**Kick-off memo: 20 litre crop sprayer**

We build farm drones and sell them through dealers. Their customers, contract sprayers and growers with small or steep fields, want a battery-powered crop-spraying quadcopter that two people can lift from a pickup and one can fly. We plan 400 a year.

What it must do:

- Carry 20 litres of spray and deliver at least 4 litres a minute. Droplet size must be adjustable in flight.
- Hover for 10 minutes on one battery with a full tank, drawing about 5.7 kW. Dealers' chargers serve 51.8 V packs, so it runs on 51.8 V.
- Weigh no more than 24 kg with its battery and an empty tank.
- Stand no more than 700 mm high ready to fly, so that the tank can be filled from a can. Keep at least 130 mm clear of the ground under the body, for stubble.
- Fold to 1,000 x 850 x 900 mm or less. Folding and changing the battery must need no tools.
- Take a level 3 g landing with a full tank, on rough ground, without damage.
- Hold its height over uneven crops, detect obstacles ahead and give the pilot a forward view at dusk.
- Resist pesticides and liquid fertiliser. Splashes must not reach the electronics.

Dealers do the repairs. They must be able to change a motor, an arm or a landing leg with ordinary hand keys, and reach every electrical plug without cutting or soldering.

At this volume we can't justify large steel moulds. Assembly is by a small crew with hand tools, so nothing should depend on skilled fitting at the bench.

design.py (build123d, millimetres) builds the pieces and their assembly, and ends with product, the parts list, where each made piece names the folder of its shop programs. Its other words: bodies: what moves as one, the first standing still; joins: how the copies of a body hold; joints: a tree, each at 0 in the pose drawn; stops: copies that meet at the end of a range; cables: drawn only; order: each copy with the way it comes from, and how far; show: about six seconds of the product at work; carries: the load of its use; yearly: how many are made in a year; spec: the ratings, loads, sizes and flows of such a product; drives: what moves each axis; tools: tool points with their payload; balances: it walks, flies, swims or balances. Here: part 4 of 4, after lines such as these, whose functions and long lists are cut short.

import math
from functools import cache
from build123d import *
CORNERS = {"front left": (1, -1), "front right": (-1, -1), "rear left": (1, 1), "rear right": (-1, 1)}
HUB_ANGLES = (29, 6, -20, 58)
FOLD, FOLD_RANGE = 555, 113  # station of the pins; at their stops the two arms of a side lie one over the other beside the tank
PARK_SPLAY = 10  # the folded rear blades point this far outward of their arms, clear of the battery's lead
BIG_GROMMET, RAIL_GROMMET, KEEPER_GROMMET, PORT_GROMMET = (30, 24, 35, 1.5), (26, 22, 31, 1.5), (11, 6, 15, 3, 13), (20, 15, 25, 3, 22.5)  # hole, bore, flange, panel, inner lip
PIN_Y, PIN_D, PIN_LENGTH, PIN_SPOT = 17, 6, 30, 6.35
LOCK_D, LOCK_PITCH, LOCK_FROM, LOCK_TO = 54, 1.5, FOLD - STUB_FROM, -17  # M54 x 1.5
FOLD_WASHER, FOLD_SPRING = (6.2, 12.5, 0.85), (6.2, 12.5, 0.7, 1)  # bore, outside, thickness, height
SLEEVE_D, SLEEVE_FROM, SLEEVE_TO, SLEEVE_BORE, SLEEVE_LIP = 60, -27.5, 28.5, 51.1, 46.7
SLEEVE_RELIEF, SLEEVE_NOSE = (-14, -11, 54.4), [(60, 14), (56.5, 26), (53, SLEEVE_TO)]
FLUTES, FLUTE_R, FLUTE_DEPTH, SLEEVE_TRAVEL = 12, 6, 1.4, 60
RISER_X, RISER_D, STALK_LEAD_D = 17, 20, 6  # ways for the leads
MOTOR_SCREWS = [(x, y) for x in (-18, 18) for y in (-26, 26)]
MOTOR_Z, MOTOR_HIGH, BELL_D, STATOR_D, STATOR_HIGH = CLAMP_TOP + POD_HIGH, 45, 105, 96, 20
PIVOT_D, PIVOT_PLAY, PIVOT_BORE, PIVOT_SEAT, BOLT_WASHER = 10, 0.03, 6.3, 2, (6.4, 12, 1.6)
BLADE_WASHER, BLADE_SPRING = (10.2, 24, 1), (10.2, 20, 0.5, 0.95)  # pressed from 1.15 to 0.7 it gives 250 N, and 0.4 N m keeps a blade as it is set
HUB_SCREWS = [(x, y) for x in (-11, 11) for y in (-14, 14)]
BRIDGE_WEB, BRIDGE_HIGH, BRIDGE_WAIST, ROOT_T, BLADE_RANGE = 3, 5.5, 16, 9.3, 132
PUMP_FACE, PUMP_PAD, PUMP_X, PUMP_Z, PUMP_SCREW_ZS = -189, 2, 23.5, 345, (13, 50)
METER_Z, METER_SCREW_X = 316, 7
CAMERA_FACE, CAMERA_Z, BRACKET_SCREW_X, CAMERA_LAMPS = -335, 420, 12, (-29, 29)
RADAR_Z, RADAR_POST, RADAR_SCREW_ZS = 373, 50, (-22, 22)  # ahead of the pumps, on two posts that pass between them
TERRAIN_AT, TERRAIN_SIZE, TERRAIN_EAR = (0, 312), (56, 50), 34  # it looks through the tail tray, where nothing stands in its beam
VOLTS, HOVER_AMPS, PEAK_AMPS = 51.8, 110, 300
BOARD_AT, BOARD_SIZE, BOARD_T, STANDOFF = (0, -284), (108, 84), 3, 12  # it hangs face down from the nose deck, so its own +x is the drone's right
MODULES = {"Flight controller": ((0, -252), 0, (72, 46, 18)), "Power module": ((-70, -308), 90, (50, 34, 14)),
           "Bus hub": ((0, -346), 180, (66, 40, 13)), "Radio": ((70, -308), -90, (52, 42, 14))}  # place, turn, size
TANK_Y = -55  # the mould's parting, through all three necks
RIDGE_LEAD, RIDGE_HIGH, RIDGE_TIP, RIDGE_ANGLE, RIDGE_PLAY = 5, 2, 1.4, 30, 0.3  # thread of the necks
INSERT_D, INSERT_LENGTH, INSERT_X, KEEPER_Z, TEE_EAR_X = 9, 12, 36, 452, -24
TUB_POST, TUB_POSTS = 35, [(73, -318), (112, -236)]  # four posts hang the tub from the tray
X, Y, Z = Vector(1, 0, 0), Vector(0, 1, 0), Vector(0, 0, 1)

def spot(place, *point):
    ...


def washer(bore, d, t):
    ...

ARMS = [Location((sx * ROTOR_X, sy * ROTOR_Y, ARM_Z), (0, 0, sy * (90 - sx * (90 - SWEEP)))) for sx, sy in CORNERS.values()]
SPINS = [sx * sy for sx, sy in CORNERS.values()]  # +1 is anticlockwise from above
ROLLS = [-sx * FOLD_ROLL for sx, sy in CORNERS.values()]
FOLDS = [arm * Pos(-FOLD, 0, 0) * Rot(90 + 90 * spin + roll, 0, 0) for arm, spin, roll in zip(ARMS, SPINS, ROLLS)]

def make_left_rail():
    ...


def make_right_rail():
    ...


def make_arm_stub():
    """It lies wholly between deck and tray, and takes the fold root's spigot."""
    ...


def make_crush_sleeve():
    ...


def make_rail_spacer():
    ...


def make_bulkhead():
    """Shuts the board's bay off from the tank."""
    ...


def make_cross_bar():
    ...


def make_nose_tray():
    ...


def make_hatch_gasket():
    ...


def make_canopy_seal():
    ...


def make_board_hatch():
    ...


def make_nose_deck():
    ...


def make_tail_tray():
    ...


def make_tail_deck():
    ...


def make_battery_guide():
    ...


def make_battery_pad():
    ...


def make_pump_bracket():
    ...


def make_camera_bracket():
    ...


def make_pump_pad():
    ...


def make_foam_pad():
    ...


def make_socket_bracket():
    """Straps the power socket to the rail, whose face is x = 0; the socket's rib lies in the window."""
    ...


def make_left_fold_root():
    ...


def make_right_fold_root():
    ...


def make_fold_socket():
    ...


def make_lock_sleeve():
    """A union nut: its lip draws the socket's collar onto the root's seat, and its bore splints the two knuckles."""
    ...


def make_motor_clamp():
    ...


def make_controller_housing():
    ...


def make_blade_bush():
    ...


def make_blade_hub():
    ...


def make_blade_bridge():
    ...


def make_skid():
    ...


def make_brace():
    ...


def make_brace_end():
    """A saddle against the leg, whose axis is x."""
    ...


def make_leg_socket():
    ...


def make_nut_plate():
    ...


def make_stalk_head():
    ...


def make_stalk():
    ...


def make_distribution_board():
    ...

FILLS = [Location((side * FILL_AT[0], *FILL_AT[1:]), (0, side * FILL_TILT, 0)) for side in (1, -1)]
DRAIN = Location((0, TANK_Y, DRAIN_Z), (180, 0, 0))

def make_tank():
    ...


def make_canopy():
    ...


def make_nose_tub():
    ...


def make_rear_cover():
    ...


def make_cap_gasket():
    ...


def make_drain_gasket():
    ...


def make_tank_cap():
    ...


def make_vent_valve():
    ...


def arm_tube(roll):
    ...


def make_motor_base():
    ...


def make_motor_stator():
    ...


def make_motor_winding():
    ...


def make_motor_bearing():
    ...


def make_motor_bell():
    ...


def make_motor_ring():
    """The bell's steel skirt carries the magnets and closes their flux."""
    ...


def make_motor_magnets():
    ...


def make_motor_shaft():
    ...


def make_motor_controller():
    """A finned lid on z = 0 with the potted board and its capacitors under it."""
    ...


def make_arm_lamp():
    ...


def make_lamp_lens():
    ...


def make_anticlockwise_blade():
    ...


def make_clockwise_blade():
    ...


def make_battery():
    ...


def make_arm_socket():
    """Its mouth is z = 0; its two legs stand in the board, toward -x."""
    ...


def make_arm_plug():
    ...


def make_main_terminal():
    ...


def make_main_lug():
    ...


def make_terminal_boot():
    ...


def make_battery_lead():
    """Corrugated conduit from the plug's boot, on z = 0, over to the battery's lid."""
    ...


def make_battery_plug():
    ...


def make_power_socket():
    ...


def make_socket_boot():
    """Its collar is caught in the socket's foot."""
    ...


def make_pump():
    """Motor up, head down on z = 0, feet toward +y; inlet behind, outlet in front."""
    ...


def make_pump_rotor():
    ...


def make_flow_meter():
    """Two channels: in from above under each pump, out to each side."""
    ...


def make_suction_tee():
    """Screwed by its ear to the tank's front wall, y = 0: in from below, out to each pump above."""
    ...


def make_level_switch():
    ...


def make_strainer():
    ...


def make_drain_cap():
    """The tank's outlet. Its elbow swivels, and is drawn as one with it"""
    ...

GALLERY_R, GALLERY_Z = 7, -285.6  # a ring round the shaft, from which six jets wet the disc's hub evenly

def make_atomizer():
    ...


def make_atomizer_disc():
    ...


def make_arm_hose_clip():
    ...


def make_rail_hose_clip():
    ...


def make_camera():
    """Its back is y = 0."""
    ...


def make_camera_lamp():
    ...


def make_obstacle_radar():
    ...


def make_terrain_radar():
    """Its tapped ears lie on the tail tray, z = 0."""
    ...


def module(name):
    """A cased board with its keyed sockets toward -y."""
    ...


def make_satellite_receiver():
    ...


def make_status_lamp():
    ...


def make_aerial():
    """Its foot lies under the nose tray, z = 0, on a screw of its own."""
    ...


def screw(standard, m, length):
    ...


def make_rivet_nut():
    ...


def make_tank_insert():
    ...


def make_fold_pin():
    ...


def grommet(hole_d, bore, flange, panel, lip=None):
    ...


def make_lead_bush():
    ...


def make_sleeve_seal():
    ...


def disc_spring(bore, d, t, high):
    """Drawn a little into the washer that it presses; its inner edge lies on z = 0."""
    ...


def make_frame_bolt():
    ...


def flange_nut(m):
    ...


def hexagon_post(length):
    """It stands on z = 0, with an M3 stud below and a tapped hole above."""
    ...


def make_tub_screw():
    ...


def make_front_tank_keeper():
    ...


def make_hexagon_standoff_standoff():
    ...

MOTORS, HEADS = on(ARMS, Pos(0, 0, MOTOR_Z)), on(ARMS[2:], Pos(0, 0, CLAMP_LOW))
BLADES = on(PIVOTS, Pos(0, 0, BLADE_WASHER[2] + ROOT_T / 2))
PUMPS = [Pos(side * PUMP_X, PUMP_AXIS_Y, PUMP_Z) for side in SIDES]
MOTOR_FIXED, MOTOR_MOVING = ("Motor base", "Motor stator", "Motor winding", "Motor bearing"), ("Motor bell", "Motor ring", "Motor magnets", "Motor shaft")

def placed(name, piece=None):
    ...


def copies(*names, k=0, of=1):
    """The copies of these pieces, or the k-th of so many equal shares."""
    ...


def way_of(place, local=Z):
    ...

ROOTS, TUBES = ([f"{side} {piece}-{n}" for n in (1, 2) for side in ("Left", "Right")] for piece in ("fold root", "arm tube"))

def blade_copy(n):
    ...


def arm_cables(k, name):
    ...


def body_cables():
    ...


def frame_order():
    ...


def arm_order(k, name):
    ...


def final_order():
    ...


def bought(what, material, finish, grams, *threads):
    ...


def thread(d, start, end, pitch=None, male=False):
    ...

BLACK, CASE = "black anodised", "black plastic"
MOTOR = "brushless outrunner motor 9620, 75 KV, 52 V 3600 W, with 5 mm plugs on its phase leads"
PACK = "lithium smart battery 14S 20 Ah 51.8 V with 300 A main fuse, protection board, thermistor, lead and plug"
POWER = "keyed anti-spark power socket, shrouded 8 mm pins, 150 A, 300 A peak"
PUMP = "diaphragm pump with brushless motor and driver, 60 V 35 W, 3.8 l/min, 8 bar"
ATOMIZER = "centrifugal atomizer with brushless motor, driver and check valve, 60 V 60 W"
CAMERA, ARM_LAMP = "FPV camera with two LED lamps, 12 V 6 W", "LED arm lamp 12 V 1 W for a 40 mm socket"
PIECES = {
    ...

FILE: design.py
    "Rail screw": bought("button head screw M4 x 10 with thread lock patch, A2-70", "stainless steel", "stainless steel", 1.4, thread(4, (0, 0, 0), (0, 0, -10), male=True)),
    "Tub screw": bought("button head screw M3 x 8 with captive 8 mm washer, A2-70", "stainless steel", "stainless steel", 0.8, thread(3, (0, 0, 0), (0, 0, -7.3), male=True)),
    **{name: bought(f"hexagon standoff M3 x {length}, male-female, 5.5 across flats, stainless", "stainless steel", "stainless steel", round(0.2 * length, 1),
                    thread(3, (0, 0, 0), (0, 0, -6), male=True), thread(3, (0, 0, length), (0, 0, length - 9))) for name, length in (("Tub post", TUB_POST), ("Radar post", RADAR_POST))},
    "Fold washer": bought("phenolic friction washer 6.2 x 12.5 x 0.85, sanded to +-0.02", "phenolic laminate", "brown plastic", 0.1),
    "Fold spring": {**bought("disc spring DIN 2093 A, 12.5 x 6.2 x 0.7, 660 N, stainless", "stainless spring steel 301", "stainless steel", 0.5), "flexible": True},
    "Blade spring": {**bought("disc spring DIN 2093 C, 20 x 10.2 x 0.5, 254 N, stainless", "stainless spring steel 301", "stainless steel", 0.9), "flexible": True},
    "Lower blade washer": bought("glass-filled ptfe washer 10.2 x 24 x 1", "ptfe", "dark grey plastic", 0.8),
    "Upper blade washer": bought("glass-filled ptfe washer 10.2 x 24 x 1", "ptfe", "dark grey plastic", 0.8),
    "Blade bolt washer": {"bought": "ISO7089 M6", "finish": "stainless steel"},
    "Front tank keeper": bought("shoulder screw 6 x 16, M5, ISO 7379, A2", "stainless steel", "stainless steel", 7.3, thread(5, (0, 0, -2.4), (0, 0, -9.5), male=True)),
    "Tank insert": bought("closed knurled mould-in insert M5, 9 x 12", "stainless steel", "stainless steel", 4.3, thread(5, (0, 0, 0), (0, 0, 1 - INSERT_LENGTH))),
    "Keeper grommet": bought("rubber grommet for an 11 mm hole, 6 bore, 3 mm panel", "rubber EPDM", "black rubber", 0.9),
    "Rail grommet": bought("rubber grommet for a 26 mm hole, 26 x 22, 1.5 mm panel", "rubber", "black rubber", 2),
    "Arm socket": bought("XT90PW board connector, keyed, 45 A, 90 A peak", "PA6", "#f0b800 plastic", 8),
    "Arm plug": bought("XT90H cable plug, keyed, 45 A, 90 A peak", "PA6", "#f0b800 plastic", 8),
    "Main terminal": bought("board power terminal M8, 36 pins, 320 A", "brass", "tin", 23, thread(8, (0, 0, 0), (0, 0, -11))),
    "Main lug": bought("tubular cable lug 25 mm2, M8", "copper", "tin", 11),
    "Terminal boot": bought("insulating boot for an M8 terminal", "silicone", "black rubber", 3),
    "Rivet nut": bought("blind rivet nut M3, flat head, sheet 0.5-2, steel", "zinc steel", "zinc steel", 0.9, thread(3, (0, 0, -4.5), (0, 0, -8.2))),
    "Standoff": bought("hexagon standoff M3 x 12, female-female, 5.5 across flats, brass", "brass", "nickel", 2.1, *[thread(3, (0, 0, z), (0, 0, STANDOFF / 2)) for z in (0, STANDOFF)]),
    **{name: bought("rubber grommet for a 30 mm hole, 30 x 24, 1.5 to 2 mm panel", "rubber", "black rubber", 3) for name in ("Large grommet", "Stub grommet")},  # an arm's plug passes through
    "Lead bush": bought("open rubber grommet bush for a 20 mm hole, 18 bore", "rubber", "black rubber", 0.5),
    "Stalk bush": bought("rubber grommet sleeve for a 6 mm hole, 4 bore", "rubber", "black rubber", 0.3),
    **{f"{side} arm tube": bought(f"carbon fibre tube 40 x 37 with a glass outer ply, 543 long, cut and drilled, {side.lower()} hand", "carbon fibre", CASE, 152) for side in ("Left", "Right")},
    "Motor base": bought(MOTOR, "aluminium", BLACK, 95, *[thread(4, (x, y, 0), (x, y, 11)) for x, y in MOTOR_SCREWS]),
    "Motor stator": bought(MOTOR, "electrical steel", "steel", 290), "Motor winding": bought(MOTOR, "copper", "copper", 160),
    "Motor bearing": bought(MOTOR, "stainless steel", "stainless steel", 21),
    "Motor bell": bought(MOTOR, "aluminium", BLACK, 87, *[thread(4, (x, y, MOTOR_HIGH), (x, y, 38)) for x, y in HUB_SCREWS]),
    "Motor ring": bought(MOTOR, "steel", "black paint", 158),
    "Motor magnets": bought(MOTOR, "neodymium", "nickel", 82), "Motor shaft": bought(MOTOR, "stainless steel", "stainless steel", 42),
    "Motor controller": bought("potted brushless speed controller 60 V 80 A, 150 A peak, with finned lid, 5 mm sockets on its phase leads and fused outputs for lamp and atomizer", "aluminium", BLACK, 170),
    "Arm lamp": bought(ARM_LAMP, "PC", CASE, 14), "Lamp lens": bought(ARM_LAMP, "PC", "#c9d6ff plastic", 8),
    "Clockwise blade": bought("folding propeller blade for 1000 mm, clockwise", "carbon fibre", "#2b2e35 plastic", 125),
    "Anticlockwise blade": bought("folding propeller blade for 1000 mm, anticlockwise", "carbon fibre", "#2b2e35 plastic", 125),
    "Battery": bought(PACK, "PC", "#3d4144 plastic", 6520),
    "Battery lead": bought(PACK, "PA6", CASE, 140), "Battery plug": bought(PACK, "PA6", "#f0b800 plastic", 40),
    "Power socket": bought(POWER, "PA6", "#f0b800 plastic", 45), "Socket boot": bought(POWER, "PA6", CASE, 7),
    "Pump": bought(PUMP, "PP", CASE, 220, *[thread(4, (0, 24, z), (0, 16, z)) for z in PUMP_SCREW_ZS]), "Pump rotor": bought(PUMP, "stainless steel", "stainless steel", 76),
    "Flow meter": bought("twin-channel flow meter 5 V, 0.3 to 6 l/min", "PP", CASE, 70, *[thread(3, (x, 39, -6), (x, 31, -6)) for x in (-METER_SCREW_X, METER_SCREW_X)]),
    "Port grommet": bought("FKM top-hat tank grommet, 20 mm hole, 15 bore, wall to 3", "rubber FKM", "black rubber", 3),
    "Suction tee": bought("hose tee with mounting ear, three 10 mm push-in ports", "PP", "grey plastic", 12),
    "Level switch": bought("float level switch 5 V, barbed 16 mm shank", "PP", "grey plastic", 18),
    "Strainer": bought("sump strainer 25 mm, 50 mesh", "PP", "grey plastic", 5),
    "Drain cap": bought("drain cap 46 x 5 with swivel outlet elbow, 10 mm push-in port", "PP", CASE, 26),
    "Vent valve": bought("duckbill vent valve for a 5 mm hole", "silicone", "light grey rubber", 1),
    "Atomizer": bought(ATOMIZER, "aluminium", "dark grey paint", 140), "Atomizer disc": bought(ATOMIZER, "acetal", CASE, 55),
    "Arm hose clip": bought("nylon hose clip for a 40 mm tube and an 8 mm hose", "PA6", CASE, 4),
    "Rail hose clip": bought("nylon P-clip 8 mm, 10 wide, M3, black", "PA6", CASE, 0.8),
    "Camera": bought(CAMERA, "ABS", CASE, 62, *[thread(3, (x, 0, 0), (x, -8, 0)) for x in (-BRACKET_SCREW_X, BRACKET_SCREW_X)]),
    "Camera lamp": bought(CAMERA, "PC", "white plastic", 2),
    "Obstacle radar": bought("24 GHz obstacle radar 12 V 2 W", "PC", CASE, 85, *[thread(3, (0, 0, z), (0, -8, z)) for z in RADAR_SCREW_ZS]),
    "Terrain radar": bought("24 GHz terrain radar 12 V 2 W", "PC", CASE, 70, *[thread(3, (x, 0, 0), (x, 0, 7)) for x in (-TERRAIN_EAR, TERRAIN_EAR)]),
    "Flight controller": bought("agricultural flight controller 5 V 3 W", "aluminium", "dark grey paint", 87),
    "Power module": bought("power module, 60 V to 12 V 3 A and 5 V 3 A", "aluminium", BLACK, 41),
    "Bus hub": bought("CAN bus hub 12 V 1 W", "ABS", CASE, 40), "Radio": bought("2.4 GHz control and video radio 12 V 4 W", "aluminium", BLACK, 55),
    "Satellite receiver": bought("satellite receiver with compass 5 V 1 W", "ABS", CASE, 45),
    "Status lamp": bought("self-adhesive LED status lamp 5 V 0.5 W for a 10 mm hole", "PC", "#ff5a1e plastic", 4),
    "Aerial": bought("2.4 GHz whip aerial with mounting foot", "PA6", CASE, 10),
}
for name in ("Left fold root", "Right fold root"):
    PIECES[name]["threads"] = [thread(LOCK_D, (LOCK_TO, 0, 0), (LOCK_FROM, 0, 0), LOCK_PITCH, male=True)]
PIECES["Lock sleeve"]["threads"] = [thread(LOCK_D, (SLEEVE_FROM, 0, 0), (SLEEVE_RELIEF[0], 0, 0), LOCK_PITCH)]

BODIES, JOINTS, STOPS, DRIVES = {"frame": []}, [], [], []
SLEEVE_TURNS = 360 * SLEEVE_TRAVEL / LOCK_PITCH
PARKED = {}  # rotor angles at which the blades fold along the arm
for k, name in enumerate(CORNERS):
    BODIES[f"{name} arm"] = [TUBES[k]] + copies(
        "Fold socket", "Fold washer", "Sleeve seal", "Socket screw", "Motor clamp", "Clamp screw", "Tube bolt", "Tube nut", "Controller housing", "Motor controller",
        "Controller screw", "Lead bush", *MOTOR_FIXED, "Motor screw", "Arm lamp", "Lamp lens", k=k, of=4)
    BODIES[f"{name} sleeve"] = [f"Lock sleeve-{k + 1}"]
    BODIES[f"{name} rotor"] = copies(*MOTOR_MOVING, "Blade hub", "Hub screw", "Blade bridge", "Lower blade washer", "Upper blade washer",
                                     "Blade bush", "Blade spring", "Blade bolt washer", "Blade bolt", k=k, of=4)
    PARKED[name] = (X.get_signed_angle(way_of(ARMS[k], Y), Z) - HUB_ANGLES[k] - PARK_SPLAY * SPINS[k] * (k > 1)) % 360
    JOINTS += [{"name": f"{name} fold", "type": "hinge", "on": "frame", "moves": f"{name} arm", "at": spot(FOLDS[k], 0, PIN_Y, 0), "axis": way_of(FOLDS[k]), "range": [0, FOLD_RANGE],
                "after": {f"{name} lock": SLEEVE_TURNS, f"{name} rotor": PARKED[name], f"{name} blade 1": 90, f"{name} blade 2": -90},
                "holds_by": [f"Fold spring-{4 * k + 3}", f"Fold washer-{2 * k + 1}"]},
               {"name": f"{name} lock", "type": "screw", "on": f"{name} arm", "moves": f"{name} sleeve", "at": FOLDS[k].position, "axis": way_of(ARMS[k], X), "pitch": LOCK_PITCH,
                "holds_by": [f"Sleeve seal-{k + 1}", f"Lock sleeve-{k + 1}"],
                "range": [0, SLEEVE_TURNS], "comes_out": True},  # it screws onto the root, is off after seven turns, then slides along the tube and folds with it
               {"name": f"{name} rotor", "type": "hinge", "on": f"{name} arm", "moves": f"{name} rotor", "at": spot(MOTORS[k], 0, 0, 20), "axis": Z}]
    STOPS += [{"joint": f"{name} fold", "at": at, "between": [f"Fold socket-{k + 1}", ROOTS[k]]} for at in (0, FOLD_RANGE)]
    # 0.127 N m an ampere: hover, 11.3 kgf at 1950 rpm, takes 5.5 N m; full thrust, 22.5 kgf at 2750 rpm, 11 N m and 75 A from the battery
    DRIVES += [{"joint": f"{name} rotor", "by": [f"Motor stator-{k + 1}", f"Motor magnets-{k + 1}"], "rated": 6.5, "peak": 12, "speed": 16500}]
    for n in (2 * k, 2 * k + 1):
        blade = f"{name} blade {n % 2 + 1}"
        BODIES[blade] = [blade_copy(n)]
        JOINTS += [{"name": blade, "type": "hinge", "on": f"{name} rotor", "moves": blade, "at": BLADES[n].position, "axis": Z, "range": [-BLADE_RANGE, BLADE_RANGE],
                    "holds_by": [f"Upper blade washer-{n + 1}", blade_copy(n)]}]
        STOPS += [{"joint": blade, "at": at, "between": [blade_copy(n), f"Blade hub-{k + 1}"]} for at in (-BLADE_RANGE, BLADE_RANGE)]
for k, side in enumerate(("left", "right")):
    BODIES[f"rear {side} arm"] += copies("Stalk bush", "Stalk head", "Stalk head screw", "Stalk", "Stalk bolt", "Stalk nut", "Atomizer", "Atomizer bolt", "Atomizer nut", "Arm hose clip", k=k, of=2)
    BODIES[f"{side} disc"], BODIES[f"{side} pump rotor"] = [f"Atomizer disc-{k + 1}"], [f"Pump rotor-{k + 1}"]
    JOINTS += [{"name": f"{side} atomizer", "type": "hinge", "on": f"rear {side} arm", "moves": f"{side} disc", "at": spot(ARMS[k + 2], 0, 0, -285), "axis": Z},
               {"name": f"{side} pump", "type": "hinge", "on": "frame", "moves": f"{side} pump rotor", "at": spot(PUMPS[k], 0, 0, 30), "axis": Z}]
    DRIVES += [{"joint": f"{side} atomizer", "by": [f"Atomizer-{k + 1}", f"Atomizer disc-{k + 1}"], "rated": 0.03, "peak": 0.08, "speed": 90000},
               {"joint": f"{side} pump", "by": [f"Pump-{k + 1}", f"Pump rotor-{k + 1}"], "rated": 0.09, "peak": 0.2, "speed": 18000}]
FILLERS = [(f"{side} filler cap", FILLS[k], copies("Cap gasket", "Tank cap", "Vent valve", k=k, of=2)) for k, side in enumerate(("left", "right"))]
for name, place, parts in (*FILLERS, ("drain cap", DRAIN, copies("Drain gasket", "Drain cap"))):
    BODIES[name] = parts
    JOINTS += [{"name": name, "type": "screw", "on": "frame", "moves": name, "at": spot(place, 0, 0, -12), "axis": way_of(place), "pitch": RIDGE_LEAD, "range": [0, 1800],
                "comes_out": True, "holds_by": [BODIES[name][0], "Tank-1"]}]

# Screws in tapped holes and clinch nuts, the blade bolts too, take medium threadlocker, which is not listed as a join
JOINS = [
    *[[nut, f"{sheet}-1", "press"] for name, sheet in (("Tray clinch nut", "Nose tray"), ("Canopy clinch nut", "Nose deck")) for nut in copies(name)],
    *[[nut, sheet, "press"] for k, sheet in enumerate(copies("Tail tray", "Tail deck")) for nut in copies("Tail clinch nut", k=k, of=2)],
    ["Port grommet-1", "Tank-1", "snap"], ["Level switch-1", "Port grommet-1", "snap"],
    *[[*pair, "snap"] for pair in zip(copies("Cap gasket", "Vent valve", "Drain gasket"), copies("Tank cap", "Tank cap", "Drain cap"))],
    *[["Tank-1", insert, "overmould"] for insert in copies("Tank insert")], *[[ring, "Pump bracket-1", "snap"] for ring in copies("Keeper grommet")],
    *[[part, "Distribution board-1", "solder"] for part in copies("Arm socket", "Main terminal")],
    *[[*pair, "press"] for pair in zip(copies("Arm plug", "Terminal boot"), copies("Arm socket", "Main terminal"))],  # pushed on and pulled off by hand
    *[[nut, f"{name}-1", "crimp"] for k, name in enumerate(("Left rail", "Right rail")) for nut in copies("Rivet nut", k=k, of=2)],
    *[[*pair, "snap"] for pair in zip(copies("Large grommet", "Rail grommet", "Stub grommet"),
                                      copies("Left rail", "Right rail", "Right rail", "Nose tray", "Tail deck", "Nose tub", "Left rail", "Right rail", "Arm stub") + ["Arm stub-3"])],
    *[[f"Fold pin-{k + 1}", ROOTS[k], "press"] for k in range(4)],
    *[[f"{name}-{k + 1}", TUBES[k], how] for name, how in (("Fold socket", "glue"), ("Motor clamp", "clamp")) for k in range(4)],
    *[[f"Motor clamp-{k + 1}", f"Arm lamp-{k + 1}", "clamp"] for k in range(4)],
    *[[clip, TUBES[k + 2], "clamp"] for k in (0, 1) for clip in copies("Arm hose clip", k=k, of=2)],  # a ratchet strap, drawn as a closed ring and slid on
    *[[f"Foam pad-{k + 1}", other, "glue"] for k, name in enumerate([*MODULES, "Satellite receiver"]) for other in (f"{name}-1", "Nose deck-1" if name in MODULES else "Tail deck-1")],  # the foam is self-adhesive on both sides
    ["Status lamp-1", "Tail tray-1", "glue"], *[[*pair, "glue"] for pair in zip(copies("Lead bush"), copies("Controller housing"))],
    *[[*pair, "glue"] for pair in zip(copies("Stalk bush"), copies("Motor clamp")[2:])],
    ["Canopy seal-1", "Left rail-1", "glue"], ["Canopy seal-1", "Right rail-1", "glue"],  # self-adhesive underneath
    *[join for k in (0, 1) for pad in copies("Battery pad", k=k, of=2) for join in ([pad, f"Battery guide-{k + 1}", "glue"], ["Battery-1", pad, "rests"])],
    *[["Battery-1", guide, "snap"] for guide in copies("Battery guide")],  # each catch presses with 20 N, and lets go at a pull of 35 N on the handle
    ["Battery lead-1", "Battery plug-1", "crimp"],  # the cores are fixed in the contacts and the boot is moulded on, as the pack is sold
    ["Battery plug-1", "Power socket-1", "press"],  # sprung contacts grip it, and it is pulled by hand at each change of battery
]

SHOW = [
    {"light": True, "seconds": 0.3},
    {"move": {**{f"{name} rotor": PARKED[name] + 1440 * spin for name, spin in zip(CORNERS, SPINS)},
              **{f"{side} {unit}": turns for side in ("left", "right") for unit, turns in (("atomizer", 3600), ("pump", 1800))}}, "seconds": 3.5, "steady": True},
    {"move": {f"{name} {joint}": to for name in CORNERS for joint, to in (("blade 1", 90), ("blade 2", -90), ("lock", SLEEVE_TURNS))}, "seconds": 1.2},
    {"move": {"front left fold": FOLD_RANGE, "front right fold": FOLD_RANGE}, "seconds": 1.2},
    {"move": {"rear left fold": FOLD_RANGE, "rear right fold": FOLD_RANGE}, "seconds": 1.2},  # over the front pair
]

if __name__ == "__main__":
    assembly = Compound(children=[
        *placed("Nose tray", make_nose_tray()),  # Nose tray
        *placed("Tail tray", make_tail_tray()),  # Tail tray
        *placed("Nose deck", make_nose_deck()),  # Nose deck
        *placed("Tail deck", make_tail_deck()),  # Tail deck
        *placed("Left rail", make_left_rail()),  # Left rail
        *placed("Right rail", make_right_rail()),  # Right rail
        *placed("Arm stub", make_arm_stub()),  # Arm stub
        *placed("Cross bar", make_cross_bar()),  # Cross bar
        *placed("Bulkhead", make_bulkhead()),  # Bulkhead
        *placed("Cross bar screw"),  # Cross bar screw
        *placed("Crush sleeve", make_crush_sleeve()),  # Crush sleeve
        *placed("Rail spacer", make_rail_spacer()),  # Rail spacer
        *placed("Frame bolt", make_frame_bolt()),  # Frame bolt
        *placed("Frame nut", flange_nut(4)),  # Frame nut
        *placed("Aerial", make_aerial()),  # Aerial
        *placed("Aerial screw"),  # Aerial screw
        *placed("Tray clinch nut"),  # Tray clinch nut
        *placed("Canopy clinch nut"),  # Canopy clinch nut
        *placed("Tail clinch nut"),  # Tail clinch nut
        *placed("Large grommet", grommet(*BIG_GROMMET)),  # Large grommet
        *placed("Stub grommet", grommet(*BIG_GROMMET)),  # Stub grommet
        *placed("Rail grommet", grommet(*RAIL_GROMMET)),  # Rail grommet
        *placed("Nut plate", make_nut_plate()),  # Nut plate
        *placed("Nut plate screw"),  # Nut plate screw
        *placed("Rail screw", screw("ISO7380", 4, 10)),  # Rail screw
        *placed("Leg socket", make_leg_socket()),  # Leg socket
        *placed("Leg socket screw"),  # Leg socket screw
        *placed("Skid", make_skid()),  # Skid
        *placed("Leg bolt"),  # Leg bolt
        *placed("Leg nut"),  # Leg nut
        *placed("Brace", make_brace()),  # Brace
        *placed("Brace end", make_brace_end()),  # Brace end
        *placed("Brace screw"),  # Brace screw
        *placed("Brace bolt"),  # Brace bolt
        *placed("Brace nut"),  # Brace nut
        *placed("Guide bolt"),  # Guide bolt
        *placed("Guide nut", flange_nut(4)),  # Guide nut
        *placed("Battery", make_battery()),  # Battery
        *placed("Battery guide", make_battery_guide()),  # Battery guide
        *placed("Battery pad", make_battery_pad()),  # Battery pad
        *placed("Battery lead", make_battery_lead()),  # Battery lead
        *placed("Battery plug", make_battery_plug()),  # Battery plug
        *placed("Power socket", make_power_socket()),  # Power socket
        *placed("Socket boot", make_socket_boot()),  # Socket boot
        *placed("Socket bracket", make_socket_bracket()),  # Socket bracket
        *placed("Socket bracket bolt"),  # Socket bracket bolt
        *placed("Socket bracket nut"),  # Socket bracket nut
        *placed("Left fold root", make_left_fold_root()),  # Left fold root
        *placed("Right fold root", make_right_fold_root()),  # Right fold root
        *placed("Fold socket", make_fold_socket()),  # Fold socket
        *placed("Lock sleeve", make_lock_sleeve()),  # Lock sleeve
        *placed("Stub screw"),  # Stub screw
        *placed("Fold pin", make_fold_pin()),  # Fold pin

        *placed("Fold washer", washer(*FOLD_WASHER)),  # Fold washer
        *placed("Fold spring", disc_spring(*FOLD_SPRING)),  # Fold spring
        *placed("Sleeve seal", make_sleeve_seal()),  # Sleeve seal
        *placed("Socket screw"),  # Socket screw
        *placed("Left arm tube", arm_tube(ROLLS[0])),  # Left arm tube
        *placed("Right arm tube", arm_tube(ROLLS[1])),  # Right arm tube
        *placed("Motor clamp", make_motor_clamp()),  # Motor clamp
        *placed("Clamp screw"),  # Clamp screw
        *placed("Tube bolt"),  # Tube bolt
        *placed("Tube nut"),  # Tube nut
        *placed("Controller housing", make_controller_housing()),  # Controller housing
        *placed("Lead bush", make_lead_bush()),  # Lead bush
        *placed("Motor controller", make_motor_controller()),  # Motor controller
        *placed("Controller screw"),  # Controller screw
        *placed("Motor base", make_motor_base()),  # Motor base
        *placed("Motor stator", make_motor_stator()),  # Motor stator
        *placed("Motor winding", make_motor_winding()),  # Motor winding
        *placed("Motor bell", make_motor_bell()),  # Motor bell
        *placed("Motor ring", make_motor_ring()),  # Motor ring
        *placed("Motor magnets", make_motor_magnets()),  # Motor magnets
        *placed("Motor shaft", make_motor_shaft()),  # Motor shaft
        *placed("Motor bearing", make_motor_bearing()),  # Motor bearing
        *placed("Motor screw"),  # Motor screw
        *placed("Arm lamp", make_arm_lamp()),  # Arm lamp
        *placed("Lamp lens", make_lamp_lens()),  # Lamp lens
        *placed("Blade hub", make_blade_hub()),  # Blade hub
        *placed("Hub screw"),  # Hub screw
        *placed("Blade bridge", make_blade_bridge()),  # Blade bridge
        *placed("Lower blade washer", washer(*BLADE_WASHER)),  # Lower blade washer
        *placed("Upper blade washer", washer(*BLADE_WASHER)),  # Upper blade washer
        *placed("Blade bush", make_blade_bush()),  # Blade bush
        *placed("Blade spring", disc_spring(*BLADE_SPRING)),  # Blade spring
        *placed("Blade bolt washer", washer(*BOLT_WASHER)),  # Blade bolt washer
        *placed("Blade bolt"),  # Blade bolt
        *placed("Clockwise blade", make_clockwise_blade()),  # Clockwise blade
        *placed("Anticlockwise blade", make_anticlockwise_blade()),  # Anticlockwise blade
        *placed("Stalk bush", washer(4, STALK_LEAD_D - 0.1, 15)),  # Stalk bush
        *placed("Stalk head", make_stalk_head()),  # Stalk head
        *placed("Stalk head screw"),  # Stalk head screw
        *placed("Stalk", make_stalk()),  # Stalk
        *placed("Stalk bolt"),  # Stalk bolt
        *placed("Stalk nut"),  # Stalk nut
        *placed("Atomizer", make_atomizer()),  # Atomizer
        *placed("Atomizer disc", make_atomizer_disc()),  # Atomizer disc
        *placed("Atomizer bolt"),  # Atomizer bolt
        *placed("Atomizer nut"),  # Atomizer nut
        *placed("Arm hose clip", make_arm_hose_clip()),  # Arm hose clip
        *placed("Rail hose clip", make_rail_hose_clip()),  # Rail hose clip
        *placed("Rivet nut", make_rivet_nut()),  # Rivet nut
        *placed("Hose clip screw"),  # Hose clip screw
        *placed("Tank", make_tank()),  # Tank
        *placed("Tank cap", make_tank_cap()),  # Tank cap
        *placed("Cap gasket", make_cap_gasket()),  # Cap gasket
        *placed("Vent valve", make_vent_valve()),  # Vent valve
        *placed("Strainer", make_strainer()),  # Strainer
        *placed("Drain cap", make_drain_cap()),  # Drain cap
        *placed("Drain gasket", make_drain_gasket()),  # Drain gasket
        *placed("Port grommet", grommet(*PORT_GROMMET)),  # Port grommet
        *placed("Suction tee", make_suction_tee()),  # Suction tee
        *placed("Level switch", make_level_switch()),  # Level switch
        *placed("Rear tank keeper"),  # Rear tank keeper
        *placed("Front tank keeper", make_front_tank_keeper()),  # Front tank keeper
        *placed("Keeper grommet", grommet(*KEEPER_GROMMET)),  # Keeper grommet
        *placed("Tank insert", make_tank_insert()),  # Tank insert
        *placed("Tee screw"),  # Tee screw
        *placed("Pump bracket", make_pump_bracket()),  # Pump bracket
        *placed("Pump pad", make_pump_pad()),  # Pump pad
        *placed("Pump", make_pump()),  # Pump
        *placed("Pump rotor", make_pump_rotor()),  # Pump rotor
        *placed("Pump screw"),  # Pump screw
        *placed("Flow meter", make_flow_meter()),  # Flow meter
        *placed("Meter screw"),  # Meter screw
        *placed("Radar post", hexagon_post(RADAR_POST)),  # Radar post
        *placed("Obstacle radar", make_obstacle_radar()),  # Obstacle radar
        *placed("Radar screw"),  # Radar screw
        *placed("Camera bracket", make_camera_bracket()),  # Camera bracket
        *placed("Camera", make_camera()),  # Camera
        *placed("Camera lamp", make_camera_lamp()),  # Camera lamp
        *placed("Camera screw"),  # Camera screw
        *placed("Terrain radar", make_terrain_radar()),  # Terrain radar
        *placed("Hanger screw"),  # Hanger screw
        *placed("Camera bolt"),  # Camera bolt
        *placed("Camera nut", flange_nut(3)),  # Camera nut
        *placed("Nose tub", make_nose_tub()),  # Nose tub
        *placed("Tub post", hexagon_post(TUB_POST)),  # Tub post
        *placed("Tub screw", make_tub_screw()),  # Tub screw
        *placed("Pump bracket screw"),  # Pump bracket screw
        *placed("Board hatch", make_board_hatch()),  # Board hatch
        *placed("Hatch gasket", make_hatch_gasket()),  # Hatch gasket
        *placed("Hatch screw"),  # Hatch screw
        *placed("Distribution board", make_distribution_board()),  # Distribution board
        *placed("Standoff", make_hexagon_standoff_standoff()),  # Standoff
        *placed("Standoff screw"),  # Standoff screw
        *placed("Board screw"),  # Board screw
        *placed("Arm socket", make_arm_socket()),  # Arm socket
        *placed("Arm plug", make_arm_plug()),  # Arm plug
        *placed("Main terminal", make_main_terminal()),  # Main terminal
        *placed("Main lug", make_main_lug()),  # Main lug
        *placed("Terminal boot", make_terminal_boot()),  # Terminal boot
        *placed("Terminal screw"),  # Terminal screw
        *placed("Foam pad", make_foam_pad()),  # Foam pad
        *placed("Flight controller", module("Flight controller")),  # Flight controller
        *placed("Power module", module("Power module")),  # Power module
        *placed("Bus hub", module("Bus hub")),  # Bus hub
        *placed("Radio", module("Radio")),  # Radio
        *placed("Satellite receiver", make_satellite_receiver()),  # Satellite receiver
        *placed("Status lamp", make_status_lamp()),  # Status lamp
        *placed("Canopy", make_canopy()),  # Canopy
        *placed("Canopy seal", make_canopy_seal()),  # Canopy seal
        *placed("Canopy screw"),  # Canopy screw
        *placed("Rear cover", make_rear_cover()),  # Rear cover
        *placed("Rear cover screw"),  # Rear cover screw
    ])

# Rails: the battery gives 51.8 V (58.8 full), 110 A in hover and 300 A at full thrust, through the anti-spark plug, which is the isolator that cuts every drive.
#   plug -> 2 x 25 mm2 in the right rail -> lugs on 320 A terminals -> distribution board (300 A) -> XT90 plug (28 A in hover, 75 A peak)
#   -> 2 x 6 mm2 through each stub, fold and tube -> 80 A controller -> 3 phases, each with a 5 mm plug (43 A in hover, 87 A peak) -> motor
#   controller -> twin lead -> arm lamp (12 V); rear controllers -> 3-core lead down the stalk -> atomizer (51.8 V, 1.2 A)
#   board -> 3 A fuse -> twin lead -> each pump (51.8 V, 0.7 A); board -> 3 A fuse -> power module -> 12 V 3 A and 5 V 3 A -> flight controller
#   flight controller -> signal lead -> each motor controller (it stops when the signal is lost), radio, bus hub, satellite receiver -> status lamp
#   bus hub -> both radars, flow meter, level switch, speed inputs of the pumps; radio -> camera, two aerials. There are no brakes or encoders.
# The pack's 300 A fuse, for 60 V DC, and its protection board guard the main leads. Only main leads, arm leads and phases are single cores; any other lead is one line for all its cores
product = {
    "name": "20 litre spraying quadcopter",
    "yearly": 400,
    "pieces": PIECES, "bodies": BODIES, "joins": JOINS, "joints": JOINTS, "stops": STOPS, "drives": DRIVES, "balances": True,
    "tools": [{"on": "Tank-1", "at": [0, TANK_Y, 400], "payload_kg": 20}],
    "cables": [*body_cables(), *[lead for k, name in enumerate(CORNERS) for lead in arm_cables(k, name)]],
    "order": [*frame_order(), *[step for k, name in enumerate(CORNERS) for step in arm_order(k, name)], *final_order()],
    "show": SHOW,
    "carries": [{"on": ["Tank-1"], "newtons": 200}],
    "spec": {"grams": 24000,
             "volts": VOLTS, "watts": round(VOLTS * HOVER_AMPS, -2), "run_hours": 0.17, "size": [None, None, 700],
             "flows": [{"of": "water", "in": [0, TANK_Y, 400], "out": spot(arm, -GALLERY_R - 1, 0, GALLERY_Z), "bore": 4} for arm in ARMS[2:]]},
}
